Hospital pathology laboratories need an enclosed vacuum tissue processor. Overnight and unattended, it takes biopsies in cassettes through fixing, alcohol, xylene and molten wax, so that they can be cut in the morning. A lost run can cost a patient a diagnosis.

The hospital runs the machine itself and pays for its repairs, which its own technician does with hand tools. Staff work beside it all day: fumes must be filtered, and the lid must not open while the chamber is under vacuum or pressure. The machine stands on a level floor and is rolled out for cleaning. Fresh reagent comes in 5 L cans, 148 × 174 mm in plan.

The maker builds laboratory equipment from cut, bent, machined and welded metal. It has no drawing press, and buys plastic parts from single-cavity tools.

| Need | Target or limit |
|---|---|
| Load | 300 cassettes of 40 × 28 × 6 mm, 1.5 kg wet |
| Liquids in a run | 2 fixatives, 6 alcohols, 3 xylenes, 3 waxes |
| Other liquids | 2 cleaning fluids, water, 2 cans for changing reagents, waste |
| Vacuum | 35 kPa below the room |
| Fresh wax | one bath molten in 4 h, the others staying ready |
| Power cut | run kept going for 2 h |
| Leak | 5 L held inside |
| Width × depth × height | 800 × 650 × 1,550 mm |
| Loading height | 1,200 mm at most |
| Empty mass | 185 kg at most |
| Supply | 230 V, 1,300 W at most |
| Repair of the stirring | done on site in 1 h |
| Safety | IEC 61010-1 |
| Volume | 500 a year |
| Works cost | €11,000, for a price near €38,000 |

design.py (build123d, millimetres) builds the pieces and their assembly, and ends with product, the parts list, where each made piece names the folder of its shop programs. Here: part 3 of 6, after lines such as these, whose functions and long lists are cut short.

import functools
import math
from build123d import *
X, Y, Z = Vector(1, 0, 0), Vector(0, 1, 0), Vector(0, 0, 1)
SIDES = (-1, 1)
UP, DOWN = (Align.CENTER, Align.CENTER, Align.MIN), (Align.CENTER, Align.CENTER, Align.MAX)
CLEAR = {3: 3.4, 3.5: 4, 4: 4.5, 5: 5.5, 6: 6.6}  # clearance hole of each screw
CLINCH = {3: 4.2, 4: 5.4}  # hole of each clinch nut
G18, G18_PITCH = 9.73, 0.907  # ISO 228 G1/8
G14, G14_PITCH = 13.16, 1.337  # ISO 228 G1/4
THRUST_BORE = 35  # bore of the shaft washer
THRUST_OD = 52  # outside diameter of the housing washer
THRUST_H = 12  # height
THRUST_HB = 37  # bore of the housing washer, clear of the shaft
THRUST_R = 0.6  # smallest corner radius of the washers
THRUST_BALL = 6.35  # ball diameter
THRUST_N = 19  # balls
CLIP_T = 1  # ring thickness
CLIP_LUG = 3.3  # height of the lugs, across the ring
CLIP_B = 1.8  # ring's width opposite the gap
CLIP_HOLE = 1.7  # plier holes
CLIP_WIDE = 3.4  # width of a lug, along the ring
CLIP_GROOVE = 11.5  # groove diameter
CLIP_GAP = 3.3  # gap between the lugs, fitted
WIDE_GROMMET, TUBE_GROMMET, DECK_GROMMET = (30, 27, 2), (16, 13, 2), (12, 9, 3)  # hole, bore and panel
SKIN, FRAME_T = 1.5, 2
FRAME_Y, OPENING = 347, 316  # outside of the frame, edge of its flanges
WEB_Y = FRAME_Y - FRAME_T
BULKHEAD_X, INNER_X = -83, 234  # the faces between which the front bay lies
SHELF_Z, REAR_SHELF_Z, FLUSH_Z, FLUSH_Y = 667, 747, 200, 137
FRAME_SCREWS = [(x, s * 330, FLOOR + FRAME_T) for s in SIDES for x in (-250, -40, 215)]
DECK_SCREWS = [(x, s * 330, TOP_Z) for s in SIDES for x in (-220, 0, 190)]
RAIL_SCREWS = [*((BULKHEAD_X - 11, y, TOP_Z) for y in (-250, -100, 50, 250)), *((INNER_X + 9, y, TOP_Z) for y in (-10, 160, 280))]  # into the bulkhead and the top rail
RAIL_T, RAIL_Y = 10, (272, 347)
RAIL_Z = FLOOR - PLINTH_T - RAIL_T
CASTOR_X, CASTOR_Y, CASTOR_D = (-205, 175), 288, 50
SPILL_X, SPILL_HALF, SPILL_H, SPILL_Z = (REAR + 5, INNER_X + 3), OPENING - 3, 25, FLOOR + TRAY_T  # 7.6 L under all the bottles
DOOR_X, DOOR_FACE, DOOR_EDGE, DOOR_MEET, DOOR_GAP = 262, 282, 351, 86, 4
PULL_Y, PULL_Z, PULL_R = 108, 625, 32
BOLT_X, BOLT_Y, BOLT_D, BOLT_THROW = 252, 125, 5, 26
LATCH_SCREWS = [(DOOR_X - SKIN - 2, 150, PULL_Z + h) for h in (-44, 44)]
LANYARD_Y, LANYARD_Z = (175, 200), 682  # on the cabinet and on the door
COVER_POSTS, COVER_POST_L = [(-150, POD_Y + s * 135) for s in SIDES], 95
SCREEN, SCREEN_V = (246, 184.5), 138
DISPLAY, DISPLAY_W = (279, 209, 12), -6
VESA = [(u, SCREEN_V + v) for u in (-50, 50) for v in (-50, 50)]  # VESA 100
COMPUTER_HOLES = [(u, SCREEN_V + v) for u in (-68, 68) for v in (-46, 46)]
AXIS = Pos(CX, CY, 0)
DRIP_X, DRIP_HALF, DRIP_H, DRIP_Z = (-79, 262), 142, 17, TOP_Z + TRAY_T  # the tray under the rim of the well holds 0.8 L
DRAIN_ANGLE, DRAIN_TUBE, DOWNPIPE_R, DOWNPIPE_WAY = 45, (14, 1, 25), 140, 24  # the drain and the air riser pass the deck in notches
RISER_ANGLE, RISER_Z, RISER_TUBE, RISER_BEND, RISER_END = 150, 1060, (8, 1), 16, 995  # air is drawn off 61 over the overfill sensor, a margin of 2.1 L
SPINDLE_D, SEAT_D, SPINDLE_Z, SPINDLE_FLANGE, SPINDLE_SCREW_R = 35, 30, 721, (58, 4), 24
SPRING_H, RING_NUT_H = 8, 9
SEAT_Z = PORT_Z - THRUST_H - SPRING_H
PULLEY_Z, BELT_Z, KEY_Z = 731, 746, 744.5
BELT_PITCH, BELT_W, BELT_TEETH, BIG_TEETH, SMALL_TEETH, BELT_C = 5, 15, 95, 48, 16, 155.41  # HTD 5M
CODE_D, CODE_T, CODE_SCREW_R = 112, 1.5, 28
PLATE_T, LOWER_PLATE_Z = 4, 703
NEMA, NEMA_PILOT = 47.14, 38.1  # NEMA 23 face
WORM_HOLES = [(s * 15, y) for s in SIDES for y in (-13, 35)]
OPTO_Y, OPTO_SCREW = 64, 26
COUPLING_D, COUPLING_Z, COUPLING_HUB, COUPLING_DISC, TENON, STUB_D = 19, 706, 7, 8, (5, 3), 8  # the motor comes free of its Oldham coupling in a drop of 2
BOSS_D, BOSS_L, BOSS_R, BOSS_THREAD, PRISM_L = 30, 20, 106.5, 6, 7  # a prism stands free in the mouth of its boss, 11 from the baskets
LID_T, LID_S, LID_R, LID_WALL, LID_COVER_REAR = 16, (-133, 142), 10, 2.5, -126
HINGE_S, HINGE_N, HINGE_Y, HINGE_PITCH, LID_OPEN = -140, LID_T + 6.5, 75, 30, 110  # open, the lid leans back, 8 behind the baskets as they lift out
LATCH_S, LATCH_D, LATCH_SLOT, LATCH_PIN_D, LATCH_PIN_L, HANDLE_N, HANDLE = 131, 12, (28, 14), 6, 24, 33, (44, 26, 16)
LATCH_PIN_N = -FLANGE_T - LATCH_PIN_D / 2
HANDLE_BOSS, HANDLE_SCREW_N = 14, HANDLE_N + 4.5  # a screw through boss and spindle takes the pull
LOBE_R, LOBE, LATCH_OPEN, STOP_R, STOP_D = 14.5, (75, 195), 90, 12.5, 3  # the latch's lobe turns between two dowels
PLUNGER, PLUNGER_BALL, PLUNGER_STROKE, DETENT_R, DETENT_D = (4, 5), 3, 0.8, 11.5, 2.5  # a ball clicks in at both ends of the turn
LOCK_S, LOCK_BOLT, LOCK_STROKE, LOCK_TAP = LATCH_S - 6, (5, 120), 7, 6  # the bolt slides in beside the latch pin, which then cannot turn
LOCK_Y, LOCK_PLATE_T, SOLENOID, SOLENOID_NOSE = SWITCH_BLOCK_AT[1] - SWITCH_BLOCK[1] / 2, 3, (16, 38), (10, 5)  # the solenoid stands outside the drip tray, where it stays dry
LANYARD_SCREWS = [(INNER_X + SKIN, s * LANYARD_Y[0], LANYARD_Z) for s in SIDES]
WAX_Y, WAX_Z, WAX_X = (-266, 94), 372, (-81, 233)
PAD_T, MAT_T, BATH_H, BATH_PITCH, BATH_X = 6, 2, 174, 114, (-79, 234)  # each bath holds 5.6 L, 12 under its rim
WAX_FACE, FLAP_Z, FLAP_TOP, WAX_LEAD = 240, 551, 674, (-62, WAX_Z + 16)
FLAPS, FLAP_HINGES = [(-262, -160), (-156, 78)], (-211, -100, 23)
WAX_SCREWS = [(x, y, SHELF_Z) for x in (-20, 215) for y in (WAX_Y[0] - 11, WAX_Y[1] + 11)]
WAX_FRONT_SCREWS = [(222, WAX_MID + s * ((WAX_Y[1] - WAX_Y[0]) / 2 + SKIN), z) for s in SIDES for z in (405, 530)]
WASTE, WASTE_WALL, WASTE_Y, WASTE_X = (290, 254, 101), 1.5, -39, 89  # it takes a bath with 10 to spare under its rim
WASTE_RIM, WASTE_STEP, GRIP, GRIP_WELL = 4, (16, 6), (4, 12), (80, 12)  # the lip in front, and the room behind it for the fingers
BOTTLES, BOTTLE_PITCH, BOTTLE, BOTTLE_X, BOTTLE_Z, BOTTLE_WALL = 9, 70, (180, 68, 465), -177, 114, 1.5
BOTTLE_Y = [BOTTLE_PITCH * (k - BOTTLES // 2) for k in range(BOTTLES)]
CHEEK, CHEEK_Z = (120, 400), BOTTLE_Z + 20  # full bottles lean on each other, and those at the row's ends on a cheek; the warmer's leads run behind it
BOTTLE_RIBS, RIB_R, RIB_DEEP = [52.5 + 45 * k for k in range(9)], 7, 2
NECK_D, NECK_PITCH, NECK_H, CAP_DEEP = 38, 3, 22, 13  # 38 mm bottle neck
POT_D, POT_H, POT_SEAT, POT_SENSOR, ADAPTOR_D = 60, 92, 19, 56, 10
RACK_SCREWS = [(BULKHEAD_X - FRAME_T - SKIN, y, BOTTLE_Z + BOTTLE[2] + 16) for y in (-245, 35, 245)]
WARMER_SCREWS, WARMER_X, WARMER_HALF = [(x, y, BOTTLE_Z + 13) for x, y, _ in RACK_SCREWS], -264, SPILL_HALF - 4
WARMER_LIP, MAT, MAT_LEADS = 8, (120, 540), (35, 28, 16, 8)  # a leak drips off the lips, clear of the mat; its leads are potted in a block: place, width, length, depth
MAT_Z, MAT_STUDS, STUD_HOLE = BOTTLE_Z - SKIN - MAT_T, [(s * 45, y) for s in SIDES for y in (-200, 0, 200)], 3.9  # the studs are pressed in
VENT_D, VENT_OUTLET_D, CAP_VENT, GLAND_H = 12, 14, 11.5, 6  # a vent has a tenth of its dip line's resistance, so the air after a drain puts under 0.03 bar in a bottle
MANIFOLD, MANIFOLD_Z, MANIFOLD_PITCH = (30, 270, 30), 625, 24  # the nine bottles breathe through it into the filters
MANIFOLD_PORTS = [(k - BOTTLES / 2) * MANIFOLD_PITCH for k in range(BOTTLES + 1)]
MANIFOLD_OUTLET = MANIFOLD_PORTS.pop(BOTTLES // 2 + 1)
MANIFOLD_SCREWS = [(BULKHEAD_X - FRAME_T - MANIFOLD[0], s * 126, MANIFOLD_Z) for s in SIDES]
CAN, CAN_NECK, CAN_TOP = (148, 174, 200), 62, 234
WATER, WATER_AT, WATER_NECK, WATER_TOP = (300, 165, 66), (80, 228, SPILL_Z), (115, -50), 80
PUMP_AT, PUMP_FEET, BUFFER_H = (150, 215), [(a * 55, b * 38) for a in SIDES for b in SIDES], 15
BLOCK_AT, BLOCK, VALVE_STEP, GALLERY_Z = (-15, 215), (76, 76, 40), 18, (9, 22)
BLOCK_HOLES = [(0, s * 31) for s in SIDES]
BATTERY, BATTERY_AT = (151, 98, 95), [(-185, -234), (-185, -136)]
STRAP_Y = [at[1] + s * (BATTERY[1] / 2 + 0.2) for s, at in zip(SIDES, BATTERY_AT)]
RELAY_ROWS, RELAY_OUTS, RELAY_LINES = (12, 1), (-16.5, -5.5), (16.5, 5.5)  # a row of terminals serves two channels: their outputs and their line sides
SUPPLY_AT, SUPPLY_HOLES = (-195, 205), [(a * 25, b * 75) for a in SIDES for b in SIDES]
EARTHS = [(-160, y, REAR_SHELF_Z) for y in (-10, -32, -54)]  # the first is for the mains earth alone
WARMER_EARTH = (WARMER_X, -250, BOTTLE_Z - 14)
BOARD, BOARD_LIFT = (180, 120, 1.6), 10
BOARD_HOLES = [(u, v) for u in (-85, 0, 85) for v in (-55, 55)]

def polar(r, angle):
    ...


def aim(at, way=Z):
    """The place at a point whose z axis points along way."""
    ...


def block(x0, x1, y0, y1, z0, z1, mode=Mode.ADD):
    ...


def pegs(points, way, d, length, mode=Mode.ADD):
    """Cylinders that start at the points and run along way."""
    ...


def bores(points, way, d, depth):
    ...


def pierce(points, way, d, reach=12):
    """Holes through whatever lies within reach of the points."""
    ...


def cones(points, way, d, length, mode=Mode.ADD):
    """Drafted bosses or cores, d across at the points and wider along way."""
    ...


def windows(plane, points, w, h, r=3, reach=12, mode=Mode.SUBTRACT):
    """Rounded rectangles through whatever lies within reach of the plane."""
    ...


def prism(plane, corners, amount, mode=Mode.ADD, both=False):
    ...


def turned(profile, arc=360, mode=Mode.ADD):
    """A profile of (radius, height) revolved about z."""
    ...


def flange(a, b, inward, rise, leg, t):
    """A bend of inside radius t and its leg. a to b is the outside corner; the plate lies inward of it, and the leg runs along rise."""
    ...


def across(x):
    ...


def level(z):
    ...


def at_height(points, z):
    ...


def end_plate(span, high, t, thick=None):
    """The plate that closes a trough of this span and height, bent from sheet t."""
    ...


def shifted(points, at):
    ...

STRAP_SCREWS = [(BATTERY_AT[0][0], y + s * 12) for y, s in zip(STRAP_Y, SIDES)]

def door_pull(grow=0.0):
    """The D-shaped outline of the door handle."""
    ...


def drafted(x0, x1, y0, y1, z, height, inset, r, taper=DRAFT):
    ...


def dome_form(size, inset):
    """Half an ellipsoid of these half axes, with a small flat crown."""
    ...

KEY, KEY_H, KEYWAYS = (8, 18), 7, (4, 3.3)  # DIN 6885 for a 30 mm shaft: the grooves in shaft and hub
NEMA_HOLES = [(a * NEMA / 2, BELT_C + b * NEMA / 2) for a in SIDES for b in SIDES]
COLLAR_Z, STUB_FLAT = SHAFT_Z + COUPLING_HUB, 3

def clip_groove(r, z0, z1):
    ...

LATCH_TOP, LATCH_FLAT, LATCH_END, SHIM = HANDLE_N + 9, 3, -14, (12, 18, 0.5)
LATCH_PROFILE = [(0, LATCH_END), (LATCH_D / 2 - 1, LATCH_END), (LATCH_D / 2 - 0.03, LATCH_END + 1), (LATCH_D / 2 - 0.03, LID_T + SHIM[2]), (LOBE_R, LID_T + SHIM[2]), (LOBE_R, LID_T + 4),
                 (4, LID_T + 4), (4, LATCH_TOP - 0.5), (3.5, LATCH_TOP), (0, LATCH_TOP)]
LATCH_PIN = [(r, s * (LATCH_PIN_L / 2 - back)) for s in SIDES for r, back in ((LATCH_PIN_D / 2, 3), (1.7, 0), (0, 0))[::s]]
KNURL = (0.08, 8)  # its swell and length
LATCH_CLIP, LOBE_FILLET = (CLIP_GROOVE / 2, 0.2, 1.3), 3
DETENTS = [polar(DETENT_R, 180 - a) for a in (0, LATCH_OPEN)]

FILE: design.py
def make_latch_spindle():
    with BuildPart() as spindle:
        turned(LATCH_PROFILE)
        with BuildSketch(level(LID_T)) as room:  # all of the collar but its lobe
            Polygon((0, 0), *(polar(3 * LOBE_R, a) for a in (LOBE[1], 270, 0, LOBE[0])), align=None)
            Circle(SHIM[1] / 2, mode=Mode.SUBTRACT)
            fillet([v for v in room.vertices() if math.hypot(v.X, v.Y) < LOBE_R], LOBE_FILLET)
        extrude(amount=5, mode=Mode.SUBTRACT)
        bores(at_height(DETENTS, LID_T), Z, DETENT_D, 5)
        clip_groove(*LATCH_CLIP)
        block(LATCH_FLAT, 5, -5, 5, HANDLE_N, LATCH_TOP, Mode.SUBTRACT)
        pierce([(0, 0, LATCH_PIN_N)], Y, LATCH_PIN_D)
        pierce([(0, 0, HANDLE_SCREW_N)], X, 3)
    return spindle.part


def make_latch_pin():  # knurled in the middle; its cones ride under the edges of the flange's slot and draw the lid down
    with BuildPart() as pin:
        turned(LATCH_PIN)
        Cylinder((LATCH_PIN_D + KNURL[0]) / 2, KNURL[1])
    return pin.part


HANDLE_SIZE = (HANDLE[1], HANDLE[0], HANDLE[2])


def make_lid_handle(drilled=True):
    with BuildPart() as handle:
        add(dome_form(HANDLE_SIZE, 0))
        add(dome_form(HANDLE_SIZE, LID_WALL), mode=Mode.SUBTRACT)
        cones([(0, 0, 0)], Z, HANDLE_BOSS, HANDLE[2] - 2)
        for z, play in ((0, 0.12), (LATCH_TOP - HANDLE_N, 0.04)):  # the socket's flat takes the torque
            with BuildSketch(level(z)):
                Circle(4 + play)
                with Locations((LATCH_FLAT + play, 0)):
                    Rectangle(4, 10, align=(Align.MIN, Align.CENTER), mode=Mode.SUBTRACT)
        loft(mode=Mode.SUBTRACT)
        cones([(-0.5, 0, HANDLE[2] - LID_WALL)], -Z, 6.2, HANDLE[2] - LID_WALL, Mode.SUBTRACT)
        if drilled:  # from behind, for the cross screw
            bores([(HANDLE_BOSS / 2 + 1, 0, HANDLE_SCREW_N - HANDLE_N)], -X, 3.1, HANDLE[0])
    return handle.part


# Wax unit

def make_wax_case():
    t, (x0, x1), top = FRAME_T, WAX_X, SHELF_Z - FRAME_T
    with BuildPart() as case:
        block(x0, x1, WAX_Y[0] + 2 * t, WAX_Y[1] - 2 * t, WAX_Z, WAX_Z + t)
        for s, y in zip(SIDES, WAX_Y):
            flange((x0, y, WAX_Z), (x1, y, WAX_Z), -s * Y, Z, top - WAX_Z - 2 * t, t)
            flange((x0 + 3, y - s * t, top), (x1 - 5, y - s * t, top), -Z, s * Y, 22, t)
        pierce(WAX_SCREWS, Z, CLINCH[4])
        pierce(WAX_FRONT_SCREWS, Y, CLINCH[4])
        pierce([(WAX_LEAD[0], WAX_Y[0], WAX_LEAD[1])], Y, TUBE_GROMMET[0], 4)
    return case.part


def make_wax_front():
    t, y0, y1, z1 = SKIN, WAX_Y[0] - SKIN, WAX_Y[1] + SKIN, FLAP_Z - 2
    with BuildPart() as front:
        block(WAX_FACE - t, WAX_FACE, y0 + 2 * t, y1 - 2 * t, WAX_Z, z1)
        for y, inward in ((y0, Y), (y1, -Y)):
            flange((WAX_FACE, y, WAX_Z), (WAX_FACE, y, z1), inward, -X, 26, t)
        pierce(WAX_FRONT_SCREWS, Y, CLEAR[4])
    return front.part


BATH_HALF, SIDE_PAD = 1.5 * BATH_PITCH + 2, (264, 5, BATH_H)


def make_wax_trough():
    t, (x0, x1) = SKIN, BATH_X
    with BuildPart() as trough:
        block(x0 + 2 * t, x1 - 2 * t, -BATH_HALF, BATH_HALF, 0, t)
        for x, inward in ((x0, X), (x1, -X)):
            flange((x, -BATH_HALF, 0), (x, BATH_HALF, 0), inward, Z, BATH_H, t)
    return trough.part


def make_wax_partition():
    return end_plate(BATH_X, BATH_H, SKIN)


def make_floor_pad():
    with BuildPart() as pad:
        block(*BATH_X, -BATH_HALF, BATH_HALF, 0, PAD_T)
    return pad.part


def make_side_pad():
    with BuildPart() as pad:
        Box(*SIDE_PAD, align=UP)
    return pad.part


RUNNER_X = WASTE_X - WASTE[0] / 2 - SKIN - 0.15


def make_tray_runner():
    t, x0, half = SKIN, RUNNER_X, WASTE[1] / 2 + 2 * SKIN
    with BuildPart() as runner:
        block(x0 + 2 * t, BATH_X[1] - 4, 2 * t - half, half - 2 * t, 0, t)
        for s in SIDES:
            flange((x0 + 2 * t, s * half, 0), (BATH_X[1] - 4, s * half, 0), -s * Y, Z, WASTE[2] + 3, t)
        flange((x0, 2 * t - half, 0), (x0, half - 2 * t, 0), X, Z, WASTE[2] + 3, t)
        windows(Plane.XY, [(WASTE_X + 3, 0)], 244, 176, 10, 3)  # with the tray out, the two baths under it are filled and wiped through this
    return runner.part


@functools.cache
def waste_form(inset):
    """The stepped body of the waste tray, without its rim."""
    x, y, (step_in, step_h) = WASTE[0] / 2 - WASTE_RIM, WASTE[1] / 2 - WASTE_RIM, WASTE_STEP
    with BuildPart() as form:
        with BuildSketch(level(WASTE[2])) as mouth:
            RectangleRounded(2 * x, 2 * y, 20)
            with Locations((x, 0)):
                Trapezoid(GRIP_WELL[0] + 4 * GRIP_WELL[1], 2 * GRIP_WELL[1], 45, rotation=90, mode=Mode.SUBTRACT)
            fillet(mouth.vertices().filter_by_position(Axis.Y, -GRIP_WELL[0], GRIP_WELL[0]), 12)
            if inset:
                offset(amount=-inset)
        extrude(amount=step_h + inset - WASTE[2], taper=3)
        drafted(step_in - x, x - step_in - GRIP_WELL[1], step_in - y, y - step_in, 2 * step_h, inset - 2 * step_h, inset, 16, 3)
        fillet([e for z in (inset, step_h + inset) for e in form.faces().filter_by(lambda f: abs(f.center().Z - z) < 0.01)[0].outer_wire().edges()], 4 - inset)
    return form.part


def waste_lip(inset, beyond=0):
    """The downturned lip in front of the rim, with a narrow trimmed edge: all that lies in front of its inner or its outer face."""
    edge, high = WASTE[0] / 2 + GRIP[0], GRIP[1] - inset
    x = edge - 2 * WASTE_WALL + inset
    with BuildPart(mode=Mode.PRIVATE) as lip:
        prism(Plane.XZ, [(x - high * math.tan(math.radians(3)), WASTE[2]), (x, WASTE[2] - high), (edge + beyond, WASTE[2] - high), (edge + beyond, WASTE[2])], WASTE[1] / 2 + beyond, both=True)
    return lip.part


def make_waste_tray():
    with BuildPart() as tray:
        add(waste_form(0))
        block(-WASTE[0] / 2, WASTE[0] / 2 + GRIP[0], -WASTE[1] / 2, WASTE[1] / 2, WASTE[2] - WASTE_WALL, WASTE[2])
        add(waste_lip(0))
        add([waste_form(WASTE_WALL), waste_lip(WASTE_WALL)], mode=Mode.SUBTRACT)
    return tray.part


FLAP_LIP = 10


def flap(span):
    x = WAX_FACE - SKIN
    with BuildPart() as part:
        block(x, WAX_FACE, *span, FLAP_Z + 2, FLAP_TOP - 2 * SKIN)
        flange((x, span[0], FLAP_TOP), (x, span[1], FLAP_TOP), -Z, X, FLAP_LIP, SKIN)
    return part.part


def make_wax_flap():
    return flap(FLAPS[0])


def make_waste_flap():
    return flap(FLAPS[1])


# Hidden bottles

@functools.cache
def bottle_form(inset):
    length, width, height = (v - 2 * inset for v in BOTTLE)
    with BuildPart() as form:
        with BuildSketch(Plane.XZ):
            with Locations((0, BOTTLE[2] / 2)):
                RectangleRounded(length, height, 18 - inset)
        extrude(amount=width / 2, both=True, taper=1)
        fillet(form.faces().filter_by(Axis.Y).edges(), 10 - inset)
        bores([(-length, s * (BOTTLE[1] / 2 + RIB_R - RIB_DEEP), z) for s in SIDES for z in BOTTLE_RIBS], X, 2 * (RIB_R + inset), 2 * length)
        r, shoulder, root = NECK_D / 2 - inset, BOTTLE[2] - inset, 1.6 + 0.8 * inset
        turned([(0, shoulder - 3), (r + root, shoulder - 3), (r + root, shoulder), (r, shoulder + root), (r, BOTTLE[2] + NECK_H), (0, BOTTLE[2] + NECK_H)])
    return form.part


def make_hidden_bottle():
    with BuildPart() as bottle:
        add(bottle_form(0))
        add(bottle_form(BOTTLE_WALL), mode=Mode.SUBTRACT)
    return bottle.part


POT_OUTSIDE = [(POT_D / 2 - 1, 0), (POT_D / 2, 1), (POT_D / 2, POT_H - 19), (NECK_D / 2, POT_H - 19), (NECK_D / 2, POT_H - 2), (NECK_D / 2 - 2, POT_H)]
POT_CHAMBER, POT_FLOOR, FLOAT, SENSOR_D = 29, POT_SEAT + 2 * ADAPTOR_D, (11, 27, 34), 5
POT_VENT, POT_VENT_TAP, POT_SPOT = (12.5, POT_SEAT + 10, 9), 9, (20, 2)  # the passage's place and bore; the spot face of its elbow

def make_float_pot():
    """All that is drawn from the bottle rises through the pot and floods its float; the bottle breathes through a passage of its own."""
    r, z, d = POT_VENT
    with BuildPart() as pot:
        turned([*POT_OUTSIDE, (POT_CHAMBER / 2, POT_H), (POT_CHAMBER / 2, POT_FLOOR), (ADAPTOR_D / 2, POT_FLOOR), (ADAPTOR_D / 2, POT_SEAT), (NECK_D / 2 + 0.5, POT_SEAT),
                (NECK_D / 2 + 0.5, CAP_DEEP), (NECK_D / 2, CAP_DEEP), (NECK_D / 2, 0)])
        bores([(-POT_D / 2, 0, POT_SENSOR)], X, SENSOR_D, 2 * SENSOR_D + 1)  # blind: the sensor stays dry
        bores([(-POT_D / 2, 0, POT_SENSOR)], X, SENSOR_D - 0.5, 2 * SENSOR_D + 2.5)
        bores([(r, 0, POT_SEAT)], Z, d, z + d / 2 - POT_SEAT)
        for bore, depth in (POT_SPOT, (G14, POT_VENT_TAP), (11.8, POT_VENT_TAP + 3), (d, POT_D / 2 - r)):
            bores([(POT_D / 2, 0, z)], -X, bore, depth)
    return pot.part


def make_bottle_rack():
    x, z = BULKHEAD_X - FRAME_T, BOTTLE_Z + BOTTLE[2]
    with BuildPart() as rack:
        block(BOTTLE_X - 34, x - 2 * SKIN, 3 - OPENING, OPENING - 3, z, z + SKIN)
        flange((x, 3 - OPENING, z), (x, OPENING - 3, z), -X, Z, 26, SKIN)
        pierce([(BOTTLE_X, y, z) for y in BOTTLE_Y], Z, NECK_D + 4)
        pierce(RACK_SCREWS, X, CLEAR[4], 2)
    return rack.part


def make_end_cheek():
    t, half, high = SKIN, CHEEK[0] / 2, CHEEK[1]
    with BuildPart() as cheek:
        block(2 * t - half, half - 2 * t, 0, t, 0, high)
        for s in SIDES:
            flange((s * half, 0, 0), (s * half, 0, high), -s * X, Y, WEB_Y - OPENING, t)
    return cheek.part


def make_warmer_plate():  # it roofs the mat, above the spill tray's rim
    t, x0, x1, half = SKIN, WARMER_X, BULKHEAD_X - FRAME_T, WARMER_HALF - 2 * SKIN
    with BuildPart() as plate:
        block(x0 + 2 * t, x1 - 2 * t, -half, half, BOTTLE_Z - t, BOTTLE_Z)
        flange((x1, -half, BOTTLE_Z - t), (x1, half, BOTTLE_Z - t), -X, Z, 24, t)
        flange((x0, -half, BOTTLE_Z), (x0, half, BOTTLE_Z), X, -Z, BOTTLE_Z - SPILL_Z, t)
        for s in SIDES:
            flange((x0 + 2 * t, s * WARMER_HALF, BOTTLE_Z), (x1 - 2 * t, s * WARMER_HALF, BOTTLE_Z), -s * Y, -Z, WARMER_LIP, t)
        pierce(WARMER_SCREWS, X, CLEAR[4], 3)
        pierce([WARMER_EARTH], X, CLINCH[4], 3)
        pierce(at_height(shifted(MAT_STUDS, (BOTTLE_X, 0)), BOTTLE_Z), Z, STUD_HOLE)
    return plate.part


def make_heater_clamp():  # it covers the mat from below and presses it to the warmer plate
    x, wide, length, _ = MAT_LEADS
    with BuildPart() as clamp:
        windows(level(-SKIN / 2), [(0, 0)], MAT[0] + 6, MAT[1] + 6, 4, SKIN / 2, Mode.ADD)
        windows(Plane.XY, [(x, -MAT[1] / 2)], wide + 2, 2 * length + 2, 1)
        pierce(at_height(MAT_STUDS, 0), Z, CLEAR[4])
    return clamp.part


# Air system and electrics

VALVES = [(a * VALVE_STEP, b * VALVE_STEP) for a in SIDES for b in SIDES]
CAVITY_Z, GALLERY_D = 17, 5
# Each port: its place, the way in, and the depth of its gallery. The lower galleries carry suction and pressure, the upper ones the chamber's air and the outside's.
# The pump has a relief valve of its own; a second one and the vacuum breaker stand on the chamber's gallery, where no valve can shut them off.
BLOCK_PORTS = [*(((BLOCK[0] / 2, s * VALVE_STEP, GALLERY_Z[0]), -X, 59) for s in SIDES), *(((s * VALVE_STEP, -BLOCK[1] / 2, GALLERY_Z[1]), Y, 56) for s in SIDES),
               ((-VALVE_STEP, BLOCK[1] / 2, GALLERY_Z[1]), -Y, 20), ((-BLOCK[0] / 2, VALVE_STEP, GALLERY_Z[0]), X, 20), *(((-BLOCK[0] / 2, y, GALLERY_Z[1]), X, 20) for y in (-22, -2))]


def make_valve_block():
    with BuildPart() as body:
        Box(*BLOCK, align=UP)
        for d, floor in ((16, BLOCK[2] - 10), (15, CAVITY_Z), (6, GALLERY_Z[0])):
            bores(at_height(VALVES, floor), Z, d, BLOCK[2])
        for at, way, depth in BLOCK_PORTS:
            for d, deep in ((G18, 7.5), (8.8, 9.5), (GALLERY_D, depth)):
                bores([at], way, d, deep)
        bores(at_height(BLOCK_HOLES, 0), Z, CLEAR[4], BLOCK[2])
    return body.part


def make_battery_strap():
    t, (y0, y1), x0, x1, top = SKIN, STRAP_Y, BATTERY_AT[0][0] - 15, BATTERY_AT[0][0] + 15, REAR_SHELF_Z + BATTERY[2] + SKIN
    with BuildPart() as strap:
        block(x0, x1, y0 - t + 2 * t, y1 + t - 2 * t, top - t, top)
        for s, y in zip(SIDES, STRAP_Y):
            flange((x0, y + s * t, top), (x1, y + s * t, top), -s * Y, -Z, top - REAR_SHELF_Z - 2 * t, t)
            flange((x0, y, REAR_SHELF_Z), (x1, y, REAR_SHELF_Z), Z, s * Y, 20, t)
        for x, y in BATTERY_AT:
            reach = BATTERY[0] / 2 + 0.2 + t
            block(x - reach + 2 * t, x + reach - 2 * t, y - 12, y + 12, top - t, top)
            for s in SIDES:
                flange((x + s * reach, y - 12, top), (x + s * reach, y + 12, top), -s * X, -Z, 20, t)
        pierce(at_height(STRAP_SCREWS, REAR_SHELF_Z), Z, CLEAR[4], 3)
    return strap.part


def make_control_board():
    with BuildPart() as board:
        Box(*BOARD, align=UP)
        pierce(at_height(BOARD_HOLES, 0), Z, 3.2)
    return board.part


# Bought parts

HEADS = {"ISO7380": {3: (5.7, 1.65, 2), 4: (7.6, 2.2, 2.5), 5: (9.5, 2.75, 3), 6: (10.5, 3.3, 4)}, "ISO4762": {3: (5.5, 3, 2.5), 4: (7, 4, 3), 5: (8.5, 5, 4), 6: (10, 6, 5)},
         "ISO10642": {5: (11.2, 3.1, 3)}, "TAPPING": {3.5: (6.6, 2.9, 2.2)}, "ISO4026": {3: (3, 0, 1.5), 4: (4, 0, 2), 5: (5, 0, 2.5), 12: (12, 0, 6)}}  # across, high, key


@functools.cache
def make_screw(kind, d, length):
    head, high, key = HEADS[kind][d]
    r, top = head / 2, 0 if kind in ("ISO10642", "ISO4026") else high
    crown_line = {"ISO4762": [(r, 0), (r, high)], "ISO10642": [(r, 0)], "ISO4026": []}.get(kind, [(r, 0), (r, 0.2 * high), (0.8 * r, 0.7 * high), (0.45 * r, high)])
    with BuildPart() as screw:
        turned([(0, -length), (0.39 * d, -length), (d / 2, 0.12 * d - length), (d / 2, -high if kind == "ISO10642" else 0), *crown_line, (0, top)])
        with BuildSketch(level(top)):
            RegularPolygon(key / 2, 6, major_radius=False)
        extrude(amount=-0.33 * d, mode=Mode.SUBTRACT)
    return screw.part


@functools.cache
def make_ring(bore, outside, width):
    with BuildPart() as ring:
        turned([(bore / 2, 0), (outside / 2, 0), (outside / 2, width), (bore / 2, width)])
    return ring.part


def make_nut(d, flats, high):
    chamfer_h = 0.09 * flats * math.tan(math.radians(30))
    with BuildPart() as nut:
        with BuildSketch():
            RegularPolygon(flats / 2, 6, major_radius=False)
        extrude(amount=high)
        turned([(d / 2, 0), (flats / 2, 0), (0.59 * flats, chamfer_h), (0.59 * flats, high - chamfer_h), (flats / 2, high), (d / 2, high)], mode=Mode.INTERSECT)
    return nut.part


def make_lock_nut():
    with BuildPart() as nut:
        add(make_nut(4, 7, 3.2))
        turned([(2, 3.2), (3.3, 3.2), (3.3, 4.5), (2.8, 5), (2, 5)])
    return nut.part


def make_clinch_nut(d, body, high):
    with BuildPart() as nut:
        turned([(d / 2, -0.9), (CLINCH[d] / 2, -0.9), (CLINCH[d] / 2, 0), (body / 2, 0), (body / 2, high), (d / 2, high)])
    return nut.part


def make_earth_tab():
    with BuildPart() as tab:
        prism(Plane.XZ, [(-8, 0), (0, 0), (3, 2.5), (12, 2.5), (12, 3.3), (2.7, 3.3), (-0.3, 0.8), (-8, 0.8)], 3.15, both=True)
    return tab.part


def make_rod(d, length):
    with BuildPart() as rod:
        Cylinder(d / 2, length, align=UP)
    return rod.part


def make_o_ring(bore, cord):
    with BuildPart() as ring:
        Torus((bore + cord) / 2, cord / 2)
    return ring.part


def make_box(length, width, high):
    with BuildPart() as box:
        Box(length, width, high, align=UP)
    return box.part


def make_lip_seal(shaft, outside):
    r, room = shaft / 2, (outside - shaft) / 2
    with BuildPart() as seal:
        turned([(r + a * room, b) for a, b in ((0.25, 0), (1, 0), (1, 7), (0.75, 7), (0.75, 2), (0.4, 2), (0.45, 6.5), (0.25, 6.5), (0, 5))])
    return seal.part


def make_castor_fork():
    with BuildPart() as fork:
        pegs([(0, 0, 0)], Z, 10, RAIL_T)
        pegs([(0, 0, 0)], -Z, 38, 7)
        prism(Plane.XZ, [(-16, -7), (16, -7), (-8, -42), (-26, -42), (-26, -24)], 5, both=True)
        pegs([(-17, -21, CASTOR_D / 2 - RAIL_Z)], Y, 8, 42)
    return fork.part


def make_castor_wheel():
    with BuildPart() as wheel:
        turned([(4.05, 0), (CASTOR_D / 2 - 2, 0), (CASTOR_D / 2, 2), (CASTOR_D / 2, 13), (CASTOR_D / 2 - 2, 15), (4.05, 15)])
    return wheel.part


def make_fitting():
    with BuildPart() as fitting:
        turned([(3, -6), (G18 / 2, -6), (G18 / 2, 0), (6.9, 0), (6.9, 18.5), (6, 18.5), (6, 21), (4.1, 21), (4.1, 2.5), (3, 2.5)])
        with BuildSketch():
            RegularPolygon(7, 6, major_radius=False)
            Circle(5, mode=Mode.SUBTRACT)
        extrude(amount=5)
    return fitting.part


def make_probe(thread, inside, body, length):
    """A unit that screws into a port, and seats on z = 0."""
    with BuildPart() as probe:
        pegs([(0, 0, 0)], -Z, thread, inside)
        with BuildSketch():
            RegularPolygon(body / 2, 6, major_radius=False)
        extrude(amount=5)
        pegs([(0, 0, 5)], Z, body - 2, length - 5)
    return probe.part


def make_level_sensor():
    with BuildPart() as sensor:
        add(make_probe(12, BOSS_THREAD, 17, 22))
        turned([(0, -BOSS_THREAD), (4.5, -BOSS_THREAD), (4.5, 4.5 - BOSS_THREAD - PRISM_L), (0.3, 0.3 - BOSS_THREAD - PRISM_L), (0, 0.3 - BOSS_THREAD - PRISM_L)])
    return sensor.part


def make_lock_solenoid():
    (d, length), (nose, reach) = SOLENOID, SOLENOID_NOSE
    with BuildPart() as case:
        turned([(1.55, -reach), (nose / 2, -reach), (nose / 2, 0), (d / 2, 0), (d / 2, length), (0, length), (0, 32), (4.05, 32), (4.05, 12 - LOCK_STROKE), (1.55, 12 - LOCK_STROKE)])
    return case.part


PLUNGER_END = LOCK_Y + LOCK_BOLT[1] - LOCK_TAP - DRIP_HALF


def make_lock_plunger():
    with BuildPart() as plunger:
        turned([(0, PLUNGER_END), (1.5, PLUNGER_END), (1.5, 12), (4, 12), (4, 32), (0, 32)])
    return plunger.part


def make_plunger_body():
    (d, length), r = PLUNGER, PLUNGER_BALL / 2
    with BuildPart() as body:
        turned([(0, -length), (d / 2 - 0.3, -length), (d / 2 + 0.04, 0.3 - length), (d / 2 + 0.04, 0), (r - 0.07, 0), (r - 0.07, -0.18), (r + 0.05, -0.18), (r + 0.05, 0.5 - length), (0, 0.5 - length)])
    return body.part


def make_plunger_ball():
    with BuildPart() as ball:
        Sphere(PLUNGER_BALL / 2)
    return ball.part


def make_air_union():
    """The ferrule of its upper nut is swaged onto the riser."""
    grip = RISER_TUBE[0] / 2 - 0.03
    with BuildPart() as union:
        for z, high in ((4, 10), (-4, 4), (-18, 10)):  # nut, body, nut
            with BuildSketch(level(z)):
                RegularPolygon(7, 6, major_radius=False)
            extrude(amount=high)
        pegs([(0, 0, -8)], Z, 12, 12)
        turned([(0, 14), (grip, 14), (grip, 0), (3, 0), (3, -4), (4.1, -4), (4.1, -18), (0, -18)], mode=Mode.SUBTRACT)
    return union.part


VENT_ELBOW = (14, 26)  # from the seat to the upright leg, and that leg's length


def make_vent_elbow():
    reach, leg = VENT_ELBOW
    with BuildPart() as elbow:
        add(make_probe(G14, 6.5, 16, reach))
        pegs([(-9, 0, reach)], X, 18, leg + 9)
        bores([(0, 0, -6.5)], Z, POT_VENT[2], reach + 6.5)
        bores([(-5, 0, reach)], X, VENT_D - 2, leg)
        bores([(leg, 0, reach)], -X, VENT_D + 0.1, 16)
    return elbow.part


def make_drain_heater():
    """The end of the heated drain hose: a cuff that is stretched over the spigot, where its lead comes in."""
    r = DRAIN_TUBE[0] / 2
    with BuildPart() as cuff:
        turned([(r - 1, 0), (r - 0.2, 0), (r - 0.2, 16), (r + 2.5, 16), (r + 3.5, 15), (r + 3.5, -4), (r + 2.5, -6), (r - 1, -6)])
    return cuff.part


def make_bottle_heater():
    x, wide, length, deep = MAT_LEADS
    with BuildPart() as mat:
        Box(*MAT, MAT_T, align=UP)
        block(x - wide / 2, x + wide / 2, -MAT[1] / 2, length - MAT[1] / 2, -deep, 0)
        pierce(at_height(MAT_STUDS, 0), Z, 6)
    return mat.part


def make_hose_heater():
    """The end of a heated hose: a cuff over the port's fitting, where its lead comes in."""
    with BuildPart() as cuff:
        turned([(6.7, 6), (8.5, 6), (8.5, 23), (7.5, 25), (6.2, 25), (6.2, 21.2), (6.7, 21.2)])  # stretched 3 % to grip
    return cuff.part


def make_air_valve():
    with BuildPart() as valve:
        turned([(0, CAVITY_Z - BLOCK[2]), (4.5, CAVITY_Z - BLOCK[2]), (4.5, -8), (8, -8), (8, 0), (11, 0), (11, 5), (15, 5), (15, 38), (6, 38), (6, 43), (0, 43)])
    return valve.part


def make_selector_motor():
    with BuildPart() as motor:
        windows(level(5), [(0, 0)], 57, 57, 5, 5, Mode.ADD)
        pegs([(0, 0, 10)], Z, 56, 44)  # planetary head
        windows(level(82), [(0, 0)], 57, 57, 8, 28, Mode.ADD)
        pegs([(0, 0, 0)], -Z, NEMA_PILOT, 2)
        bores([(x, y - BELT_C, 0) for x, y in NEMA_HOLES], Z, 5, 9)
        bores([(0, 0, -2)], Z, 12.1, 32)
    return motor.part


def make_selector_motor_shaft():
    with BuildPart() as shaft:
        pegs([(0, 0, 30)], -Z, 12, 68)
        block(-6, 6, 5, 6, -38, -6, Mode.SUBTRACT)
    return shaft.part


def make_basket_motor():
    with BuildPart() as motor:
        windows(level(-16.5), [(0, 11)], 40, 58, 3, 16.5, Mode.ADD)
        pegs([(0, 40, -16.5)], Y, 31.5, 52)
        pegs([(0, 92, -16.5)], Y, 26, 12)  # pulse sensor
        pegs([(0, 0, 0)], Z, 13, 1)
        bores([(0, 0, 1)], -Z, 8.1, 31)
        bores(at_height(WORM_HOLES, 0), -Z, 4, 6)
    return motor.part


def make_basket_motor_shaft():
    top = COUPLING_Z + COUPLING_HUB - LOWER_PLATE_Z
    with BuildPart() as shaft:
        pegs([(0, 0, top)], -Z, STUB_D, top + 30)
        block(-4, 4, -4, -STUB_FLAT, 2, top, Mode.SUBTRACT)
    return shaft.part


def make_coupling_hub():
    with BuildPart() as hub:
        block(-COUPLING_D / 2, COUPLING_D / 2, -TENON[0] / 2, TENON[0] / 2, COUPLING_HUB, COUPLING_HUB + TENON[1])
        pegs([(0, 0, 0)], Z, COUPLING_D, 2 * COUPLING_HUB, Mode.INTERSECT)
        pegs([(0, 0, 0)], Z, COUPLING_D, COUPLING_HUB)
        bores([(0, 0, 0)], Z, STUB_D + 0.02, COUPLING_HUB)
        bores([(0, 0, COUPLING_HUB / 2)], -Y, 4, COUPLING_D)
    return hub.part


def make_coupling_disc():
    with BuildPart() as disc:
        Cylinder(COUPLING_D / 2, COUPLING_DISC)
        for s in SIDES:
            with Locations(Pos(0, 0, s * COUPLING_DISC / 2) * Rot(0, 0, 45 + 45 * s)):
                Box(2 * COUPLING_D, TENON[0] + 0.02, 2 * TENON[1] + 0.4, mode=Mode.SUBTRACT)
    return disc.part


def belt_point(s, h):
    """The point s along the belt from the top of the large pulley, and h outside the pitch line; the small pulley lies on +x."""
    r1, r2 = (n * BELT_PITCH / (2 * math.pi) for n in (BIG_TEETH, SMALL_TEETH))
    a = math.asin((r1 - r2) / BELT_C)
    run, small = BELT_C * math.cos(a), r2 * (math.pi - 2 * a)
    if s < run:
        return (r1 + h) * math.sin(a) + s * math.cos(a), (r1 + h) * math.cos(a) - s * math.sin(a)
    if s < run + small:
        t = math.pi / 2 - a - (s - run) / r2
        return BELT_C + (r2 + h) * math.cos(t), (r2 + h) * math.sin(t)
    if s < 2 * run + small:
        return BELT_C + (r2 + h) * math.sin(a) - (s - run - small) * math.cos(a), -(r2 + h) * math.cos(a) - (s - run - small) * math.sin(a)
    t = a - math.pi / 2 - (s - 2 * run - small) / r1
    return (r1 + h) * math.cos(t), (r1 + h) * math.sin(t)


def make_belt():
    tooth = [(-1.8, 0), (-1.3, 1.3), (-0.6, 1.9), (0.6, 1.9), (1.3, 1.3), (1.8, 0)]
    with BuildPart() as belt:
        with BuildSketch():
            with Locations((0, 0)):
                Circle(BIG_TEETH * BELT_PITCH / (2 * math.pi) + 1.17)
            with Locations((BELT_C, 0)):
                Circle(SMALL_TEETH * BELT_PITCH / (2 * math.pi) + 1.17)
            make_hull()
            with BuildLine():
                Polyline(*[belt_point((k + 0.5) * BELT_PITCH + u, -0.57 - depth) for k in range(BELT_TEETH) for u, depth in tooth], close=True)
            make_face(mode=Mode.SUBTRACT)
        extrude(amount=BELT_W / 2, both=True)
    return belt.part


def toothed(teeth, tooth, centre, z0, z1):
    """The rim of a pulley, with a groove at that tooth of the belt."""
    r, (x, y) = teeth * BELT_PITCH / (2 * math.pi) - 0.57, belt_point((tooth + 0.5) * BELT_PITCH, 0)
    with BuildSketch(level(z0)) as rim:
        Circle(r)
        with PolarLocations(r - 0.3, teeth, 90 + math.degrees(math.atan2(y, x - centre))):
            Circle(1.9, mode=Mode.SUBTRACT)
    extrude(rim.sketch, amount=z1 - z0)


def make_large_pulley():
    with BuildPart() as pulley:
        toothed(BIG_TEETH, 80, 0, PULLEY_Z + 6, SEAT_Z)
        pegs([(0, 0, PULLEY_Z)], Z, 64, 6)
        bores([(0, 0, PULLEY_Z)], Z, SEAT_D + 0.02, 30)
        block(0, SEAT_D / 2 + KEYWAYS[1], -KEY[0] / 2, KEY[0] / 2, PULLEY_Z, SEAT_Z, Mode.SUBTRACT)
        bores([(0, s * CODE_SCREW_R, PULLEY_Z) for s in SIDES], Z, 3, 8)
    return pulley.part


def make_small_pulley():
    with BuildPart() as pulley:
        toothed(SMALL_TEETH, 34, BELT_C, -8.5, 8.5)
        pegs([(0, 0, -10), (0, 0, 8.5)], Z, 32, 1.5)
        pegs([(0, 0, 10)], Z, 22, 9)
        bores([(0, 0, -10)], Z, 12.02, 30)
        bores([(0, 0, 14.5)], Y, 4, 12)
    return pulley.part


def thrust_helper(bore, outside):
    with BuildPart() as washer:
        Cylinder(outside / 2, (THRUST_H - 0.55 * THRUST_BALL) / 2, align=UP)
        Cylinder(bore / 2, THRUST_H, mode=Mode.SUBTRACT)
        fillet(washer.edges().filter_by(GeomType.CIRCLE).group_by(Axis.Z)[0], THRUST_R)
        with Locations((0, 0, THRUST_H / 2 + 0.02 * THRUST_BALL - 0.02)):
            Torus((THRUST_BORE + THRUST_OD) / 4, 0.52 * THRUST_BALL, mode=Mode.SUBTRACT)  # the groove that the balls run in
    return washer.part


def make_thrust_housing_washer():
    return thrust_helper(THRUST_HB, THRUST_OD)


def make_thrust_balls():
    with BuildPart() as balls:
        Cylinder((THRUST_BORE + THRUST_OD) / 4 + 0.58 * THRUST_BALL, 0.35 * THRUST_BALL)  # the cage
        Cylinder((THRUST_BORE + THRUST_OD) / 4 - 0.58 * THRUST_BALL, THRUST_H, mode=Mode.SUBTRACT)
        with PolarLocations((THRUST_BORE + THRUST_OD) / 4, THRUST_N):
            Sphere(THRUST_BALL / 2)
    return Pos(0, 0, THRUST_H / 2) * balls.part


def make_thrust_shaft_washer():
    return Location((0, 0, THRUST_H), (180, 0, 0)) * thrust_helper(THRUST_BORE, THRUST_OD - 0.2)


def make_clip_ring():
    inner = CLIP_GROOVE / 2  # it sits on the groove's floor
    across = CLIP_GAP / 2 + CLIP_WIDE / 2  # from the middle to a plier hole
    with BuildPart() as ring:
        with BuildSketch() as flat:
            with Locations((0, 0.2 * CLIP_B)):
                Circle(inner + 0.8 * CLIP_B)  # off centre: the ring thins towards its lugs
            with Locations((-across, -0.6 * inner), (across, -0.6 * inner)):
                Rectangle(CLIP_WIDE, inner + CLIP_LUG, align=(Align.CENTER, Align.MAX))
            Circle(inner + CLIP_LUG, mode=Mode.INTERSECT)
            Circle(inner, mode=Mode.SUBTRACT)
            Rectangle(CLIP_GAP, inner + 2 * CLIP_LUG, align=(Align.CENTER, Align.MAX), mode=Mode.SUBTRACT)
            fillet(flat.vertices(), 0.15 * CLIP_B)
            down = math.sqrt((inner + CLIP_LUG - CLIP_HOLE) ** 2 - across**2)
            with Locations((-across, -down), (across, -down)):
                Circle(CLIP_HOLE / 2, mode=Mode.SUBTRACT)  # for the pliers
        extrude(amount=CLIP_T)
    return ring.part


def make_grommet(hole, bore, panel):
    """A slit nylon bush with a flange in front of the panel and four barbs behind it."""
    r = hole / 2 - 0.1
    with BuildPart() as bush:
        turned([(bore / 2, -panel - 4), (r, -panel - 4), (r, 0), (r + 2, 0), (r + 2, 1), (r + 1.4, 1.6), (bore / 2 + 0.8, 1.6), (bore / 2, 0.8)])
        for angle in range(0, 360, 90):
            prism(Plane.XZ.rotated((0, 0, angle)), [(r - 0.6, -panel), (r + 0.6, -panel), (r - 0.6, -panel - 4)], 1, both=True)
        with Locations(Rot(0, 0, 45)):
            block(0, hole, -1.8, 1.8, -10, 10, Mode.SUBTRACT)
    return bush.part


def make_key():
    with BuildPart() as key:
        windows(across(KEY_H / 2), [(0, 0)], *KEY, KEY[0] / 2, KEY_H / 2, Mode.ADD)
    return key.part


def make_ring_nut():
    with BuildPart() as nut:
        add(make_ring(SEAT_D, 45, RING_NUT_H))
        with PolarLocations(22.5, 4):
            Box(4, 5, 20, mode=Mode.SUBTRACT)
    return nut.part


def make_opto():
    gap = PULLEY_Z - CODE_T / 2 - LOWER_PLATE_Z - PLATE_T
    with BuildPart() as opto:
        block(-31, 31, -5, 5, 0, 6)
        block(-7, 7, -5, 5, 6, gap + 5.5)
        for z in (gap - 5.5, gap + 2):
            block(-7, 7, -22, -5, z, z + 3.5)
        bores([(s * OPTO_SCREW, 0, 0) for s in SIDES], Z, 3, 6)
    return opto.part


def torque_leaf(side, y0, y1):
    with BuildPart() as leaf:
        block(side * 6.8, side * 25, -25, 25, -6.5, -0.5)
        block(0, side * 6.8, y0, y1, -6.5, -0.5)
        pegs([(0, y0, 0)], Y, 13, y1 - y0)
        with Locations(*[(side * HINGE_PITCH / 2, s * HINGE_PITCH / 2, -0.5) for s in SIDES]):
            CounterSinkHole(CLEAR[5] / 2, 5.6, counter_sink_angle=90)
    return leaf.part


def make_hinge_fixed_leaf():
    with BuildPart() as leaf:
        add(torque_leaf(-1, -25, 6))
        pegs([(0, 6, 0)], Y, 6, 18)
        with Locations(Rot(0, -LID_OPEN, 0)):
            block(4, 10.5, -8, 6, -0.5, 3.5)  # the stop
    return leaf.part


def make_hinge_moving_leaf():
    with BuildPart() as leaf:
        add(torque_leaf(1, 6.2, 25))
        bores([(0, 6, 0)], Y, 6.04, 20)
    return leaf.part


def piano_leaf(side, knuckles):
    with BuildPart() as leaf:
        block(-2.5, -1.5, -50, 50, side * 2.8, side * 17)
        for k in knuckles:
            block(-2.45, -1.5, 20 * k - 9.8, 20 * k + 9.8, 0, side * 2.8)
            pegs([(0, 20 * k - 9.8, 0)], Y, 4.9, 19.6)
        pegs([(0, -49, 0)], Y, 2.5 + 0.1 * (side > 0), 98, Mode.SUBTRACT if side > 0 else Mode.ADD)
    return leaf.part


def make_flap_hinge_leaf():
    return piano_leaf(-1, (-2, 0, 2))


def make_flap_hinge_wing():
    return piano_leaf(1, (-1, 1))


def hatch_leaf(side, knuckles):
    """A leaf of the filter door's hinge: one lies behind the pin and below it, the other before and above."""
    with BuildPart() as leaf:
        block(side * 2.5, side * 1.5, -100, 100, side * 2.8, side * 12.5)
        for k in knuckles:
            block(side * 2.45, side * 1.5, 40 * k - 19.8, 40 * k + 19.8, 0, side * 2.8)
            pegs([(0, 40 * k - 19.8, 0)], Y, 4.9, 39.6)
        pegs([(0, -99, 0)], Y, 2.5 + 0.1 * (side > 0), 198, Mode.SUBTRACT if side > 0 else Mode.ADD)
    return leaf.part


def make_filter_hinge_leaf():
    return hatch_leaf(-1, (-2, 0, 2))


def make_filter_hinge_wing():
    return hatch_leaf(1, (-1, 1))


def make_door_latch():
    x = DOOR_X - SKIN
    with BuildPart() as latch:
        extrude(door_pull(), amount=DOOR_FACE - x)
        extrude(Pos(5, 0, 0) * door_pull(-3), amount=30, mode=Mode.SUBTRACT)
        block(x + 5, DOOR_FACE - 2, PULL_Y + 16, PULL_Y + 22, PULL_Z - 27, PULL_Z + 27)  # the grip
        block(x - 2, x, PULL_Y - 4, PULL_Y + 58, PULL_Z - 50, PULL_Z + 50)
        block(BOLT_X - 6, x - 2, BOLT_Y - 14, BOLT_Y + 14, PULL_Z - 50, PULL_Z + 50)
        for s in SIDES:
            bores([(BOLT_X, BOLT_Y, PULL_Z + s)], s * Z, BOLT_D + 0.1, 60)
        pierce(LATCH_SCREWS, X, CLEAR[3], 3)
    return latch.part


def make_bolt(length):
    with BuildPart() as bolt:
        Cylinder(BOLT_D / 2, length, align=UP)
        chamfer(bolt.edges().sort_by(Axis.Z)[-1], 1.5)
    return bolt.part


def make_pot_magnet():
    with BuildPart() as magnet:
        Cylinder(6.5, DOOR_X - INNER_X - 2 * SKIN, align=UP)
        Cylinder(1.5, 5, align=DOWN)
    return magnet.part


def make_catch_stud():
    with BuildPart() as stud:
        turned([(0, -5), (1.5, -5), (1.5, 0), (6, 0), (6, 6.5), (3, 6.5), (3, 14.5), (5, 14.5), (5, 16.5), (0, 16.5)])
    return stud.part


def make_catch_wing():
    with BuildPart() as wing:
        windows(level(10.5), [(0, 0)], 19, 54, 9.5, 4, Mode.ADD)
        underside = wing.faces().sort_by(Axis.Z)[0]
        chamfer(underside.edges(), 6, 3, reference=underside)  # the ramp that draws the door onto its pad
        bores([(0, 0, 0)], Z, 6.04, 16)
    return wing.part


def make_filter(length, width, high, tab=0):
    """A card frame round a bed of granules, with a diamond mesh on top and a tab, folded flat, to pull it by."""
    columns, rows = int((length - 30) // 24), int((width - 14) // 16)
    with BuildPart() as cassette:
        Box(length, width, high, align=UP)
        with BuildSketch(level(high)):
            for shift in (0, 1):
                with GridLocations(24, 16, columns - shift, rows - shift):
                    Polygon((-10, 0), (0, -6.5), (10, 0), (0, 6.5))
        extrude(amount=-3, mode=Mode.SUBTRACT)
        if tab:
            windows(across(length / 2), [(0, 8 + tab / 2)], 40, tab, 6, 0.5, Mode.ADD)
        else:  # its foam edges fill the box that it stands in
            chamfer(cassette.edges().filter_by(Axis.Z).filter_by(lambda e: e.length > high - 1), 1)
    return cassette.part


def make_fan(side, pitch):
    with BuildPart() as fan:
        windows(level(12.5), [(0, 0)], side, side, 4, 12.5, Mode.ADD)
        bores([(0, 0, 0)], Z, side - 4, 25)
        pegs([(0, 0, 0)], Z, 0.4 * side, 24)
        with PolarLocations(0.34 * side, 4, 45):
            Box(0.31 * side, 3, 3, align=UP)
        for k in range(7):
            with Locations(Rot(0, 0, 360 * k / 7) * Pos(0.31 * side, 0, 14) * Rot(40, 0, 0)):
                Box(0.28 * side, 0.22 * side, 1.2)
        bores([(a * pitch / 2, b * pitch / 2, 0) for a in SIDES for b in SIDES], Z, 4.3, 25)
    return fan.part


@functools.cache
def can_form(inset):
    with BuildPart() as form:
        with Locations((0, 0, inset)):
            Box(*(v - 2 * inset for v in CAN), align=UP)
        fillet(form.edges(), 14 - inset)
        pegs([(0, CAN_NECK, CAN[2] - 14)], Z, NECK_D - 4 * inset, CAN_TOP - CAN[2] + 14)
    return form.part


def make_supply_bottle():
    with BuildPart() as can:
        add(can_form(0))
        windows(Plane.YZ, [(-22, CAN[2] + 8)], 104, 56, 20, 11, Mode.ADD)
        windows(Plane.YZ, [(-22, CAN[2] + 12)], 72, 20, 10)
        block(-12, 12, -80, 40, CAN[2] - 25, CAN[2] - 1.2, Mode.SUBTRACT)
        add(can_form(1.2), mode=Mode.SUBTRACT)
    return can.part


def make_water_bottle():
    with BuildPart() as bottle:
        for inset, mode in ((0, Mode.ADD), (1.5, Mode.SUBTRACT)):
            windows(level(WATER[2] / 2), [(0, 0)], WATER[0] - 2 * inset, WATER[1] - 2 * inset, 14, WATER[2] / 2 - inset, mode)
            pegs([(*WATER_NECK, WATER[2] - 5)], Z, NECK_D - 3 * inset, WATER_TOP - WATER[2] + 5, mode)
    return bottle.part


def make_tube_cap():
    with BuildPart() as cap:
        turned([(4.05, 0), (NECK_D / 2, 0), (NECK_D / 2, 1 - CAP_DEEP), (21.5, 1 - CAP_DEEP), (21.5, 2), (20.5, 3), (7, 3), (7, GLAND_H), (4.05, GLAND_H)])
        pegs([(CAP_VENT, 0, 3)], Z, VENT_D + 2.5, GLAND_H - 3)
        bores([(CAP_VENT, 0, 0)], Z, VENT_D + 0.1, GLAND_H)
    return cap.part


def make_vent_manifold():
    deep, length, high = MANIFOLD
    with BuildPart() as manifold:
        block(-deep, 0, -length / 2, length / 2, -high / 2, high / 2)
        bores([(-deep / 2, y, -4) for y in MANIFOLD_PORTS], Z, VENT_D + 0.1, high)
        bores([(-deep / 2, MANIFOLD_OUTLET, -4)], Z, VENT_OUTLET_D + 0.1, high)
        bores([(-deep / 2, MANIFOLD_PORTS[0] - 8, -4)], Y, 16, 2 * MANIFOLD_PORTS[-1] + 16)
        pierce([(0, y, 0) for _, y, _ in MANIFOLD_SCREWS], X, CLEAR[4], deep)
    return manifold.part


def make_dip_adaptor():
    with BuildPart() as adaptor:
        add(make_probe(ADAPTOR_D, 2 * ADAPTOR_D - 0.5, 13, 7))
        turned([(0, 7), (3.1, 7), (3.1, 14), (3.5, 14), (3.1, 20), (0, 20)])
        pierce([(0, 0, 0)], Z, 5, 21)
    return adaptor.part


def make_pot_cap():
    with BuildPart() as cap:
        turned([(4.05, 0), (NECK_D / 2, 0), (NECK_D / 2, 1 - CAP_DEEP), (21.5, 1 - CAP_DEEP), (21.5, 2), (20.5, 3), (8, 3), (8, 12), (4.05, 12)])
    return cap.part


def make_pump():
    with BuildPart() as pump:
        windows(level(1.5), [(0, 0)], 126, 92, 6, 1.5, Mode.ADD)
        block(-45, 5, -30, 30, 3, 58)
        pegs([(5, 0, 32)], X, 52, 62)
        windows(level(68), [(-20, 0)], 64, 64, 8, 10, Mode.ADD)
        pegs([(-45, s * VALVE_STEP, 12) for s in SIDES], -X, 13, 12)
        bores([(-57, s * VALVE_STEP, 12) for s in SIDES], X, 8.2, 14)
        pierce(at_height(PUMP_FEET, 0), Z, CLEAR[4], 4)
    return pump.part


def make_buffer():
    with BuildPart() as buffer:
        Cylinder(7.5, BUFFER_H, align=UP)
        Cylinder(2, 6, align=DOWN)
        bores([(0, 0, BUFFER_H)], -Z, 4, 6.5)
    return buffer.part


def make_spacer():
    with BuildPart() as spacer:
        with BuildSketch():
            RegularPolygon(4, 6, major_radius=False)
        extrude(amount=COVER_POST_L)
        Cylinder(2, 6, align=DOWN)
        bores([(0, 0, COVER_POST_L)], -Z, 4, 10)
    return spacer.part


def make_trap():
    with BuildPart() as trap:
        block(0, 44, -22, 22, -15, 15)
        with Locations((22, 0, -15)):
            Cylinder(20, 85, align=DOWN)
        fillet(trap.edges().sort_by(Axis.Z)[0], 12)
        for at, way in (((22, 0, 15), Z), ((44, 0, 0), X)):
            pegs([at], way, 14, 12)
            bores([at], way, 8.2, 12)
        bores([(0, s * 14, 0) for s in SIDES], X, 4, 9)
    return trap.part


def make_battery():
    with BuildPart() as battery:
        Box(*BATTERY, align=UP)
        fillet(battery.edges(), 2)
        for s in SIDES:
            block(56, 66, s * 32 - 3, s * 32 + 3, BATTERY[2], BATTERY[2] + 5)
    return battery.part


def make_power_supply():
    with BuildPart() as supply:
        Box(115, 215, 30, align=UP)
        block(-58, 58, -108, -90, 16, 30, Mode.SUBTRACT)
        pegs([(9.5 * k, -99, 16) for k in range(-4, 5)], Z, 6, 3)
        windows(level(30), [(x, y) for x in range(-45, 46, 10) for y in (-45, 5, 55)], 4, 40, 2, 1)
        bores(at_height(SUPPLY_HOLES, 0), Z, 4, 5)
    return supply.part

def make_relay(rows=1):
    with BuildPart() as relay:
        Box(58, 45, 3, align=UP)
        Box(38, 45, 23, align=UP)
        pegs([(x, y, 23) for x in RELAY_ROWS[:rows] for y in RELAY_OUTS + RELAY_LINES], Z, 8, 3)
        block(-15, -9, -20, -8, 23, 26)  # the plug of the inputs
        pierce([(s * 24, 0, 0) for s in SIDES], Z, CLEAR[4], 4)
    return relay.part


def make_terminal_block():
    with BuildPart() as terminal:
        Box(22, 70, 4, align=UP)
        Box(22, 48, 16, align=UP)
        pegs([(a * 6, y, 16) for a in SIDES for y in (-18, -6, 6, 18)], Z, 6, 2)
        pierce([(0, s * 30, 0) for s in SIDES], Z, CLEAR[4], 5)
    return terminal.part


def make_branch_fuses():
    with BuildPart() as holder:
        add(make_terminal_block())
        pegs([(0, y, 16) for y in (-18, -6, 6, 18)], Z, 5, 8)  # the fuses
    return holder.part


def make_fuse_block():
    with BuildPart() as holder:
        Box(16, 70, 4, align=UP)
        Box(16, 48, 16, align=UP)
        Box(5, 19, 22, align=UP)  # the fuse
        pegs([(0, s * 18, 16) for s in SIDES], Z, 6, 2)
        pierce([(0, s * 30, 0) for s in SIDES], Z, CLEAR[4], 5)
    return holder.part


def make_panel_unit(width, high, deep, openings):
    """A unit that snaps into a panel whose face lies on z = 0."""
    with BuildPart() as unit:
        for grow, amount in ((0, -deep), (4, 2.5)):
            with BuildSketch():
                Circle((width + grow) / 2) if width == high else RectangleRounded(width + grow, high + grow, 2.2)
            extrude(amount=amount)
        for s in SIDES:
            prism(Plane.XZ, [(s * (width / 2 - 1), -SKIN), (s * (width / 2 + 0.7), -SKIN), (s * (width / 2 - 1), -12)], 1.5, both=True)
        for x, w, h, depth in openings:
            windows(level(2.5), [(x, 0)], w, h, 0.5, depth)
    return unit.part


def make_display():
    with BuildPart() as display:
        Box(*DISPLAY, align=DOWN)
        bores([(u, v - SCREEN_V, -DISPLAY[2]) for u, v in VESA], Z, 4, 6)
    return display.part


def make_computer():
    with BuildPart() as computer:
        Box(146, 102, 1.6, align=UP)
        block(-40, 10, -25, 25, 1.6, 14)  # heat sink
        block(20, 60, -51, -33, 1.6, 15)  # sockets
        pierce([(u, v - SCREEN_V, 0) for u, v in COMPUTER_HOLES], Z, 3.2)
    return computer.part


# Screws: kind, size, length, and for each copy the point under its head and the way that the head looks.
# The feet's studs and those of the valve, its drives, the lid, its lock, the pump and the main fan go in with thread locker, and the weep plug with sealant.

def heads(points, way, frame=Pos()):
    return [frame * aim(p, way) for p in points]


TAG = (4.3, 9, 1)
CABINET_EYES, DOOR_EYES = heads(LANYARD_SCREWS, X), heads([(DOOR_X - SKIN, s * LANYARD_Y[1], LANYARD_Z) for s in SIDES], -X)
EARTH_TAGS = [*heads(EARTHS, Z), aim(WARMER_EARTH, -X)]
COUPLING_HUBS = [AXIS * Pos(0, 0, COUPLING_Z), AXIS * Plane((0, 0, COLLAR_Z), -Y, -Z).location]
BUTTON, CAP, SUNK, FORMING, GRUB = "ISO7380", "ISO4762", "ISO10642", "TAPPING", "ISO4026"
SCREWS = {
    "Frame screw": (BUTTON, 6, 12, heads(FRAME_SCREWS, Z)),
    "Deck screw": (BUTTON, 4, 8, heads(DECK_SCREWS, Z)),
    "Rail screw": (BUTTON, 4, 8, heads(RAIL_SCREWS, Z)),
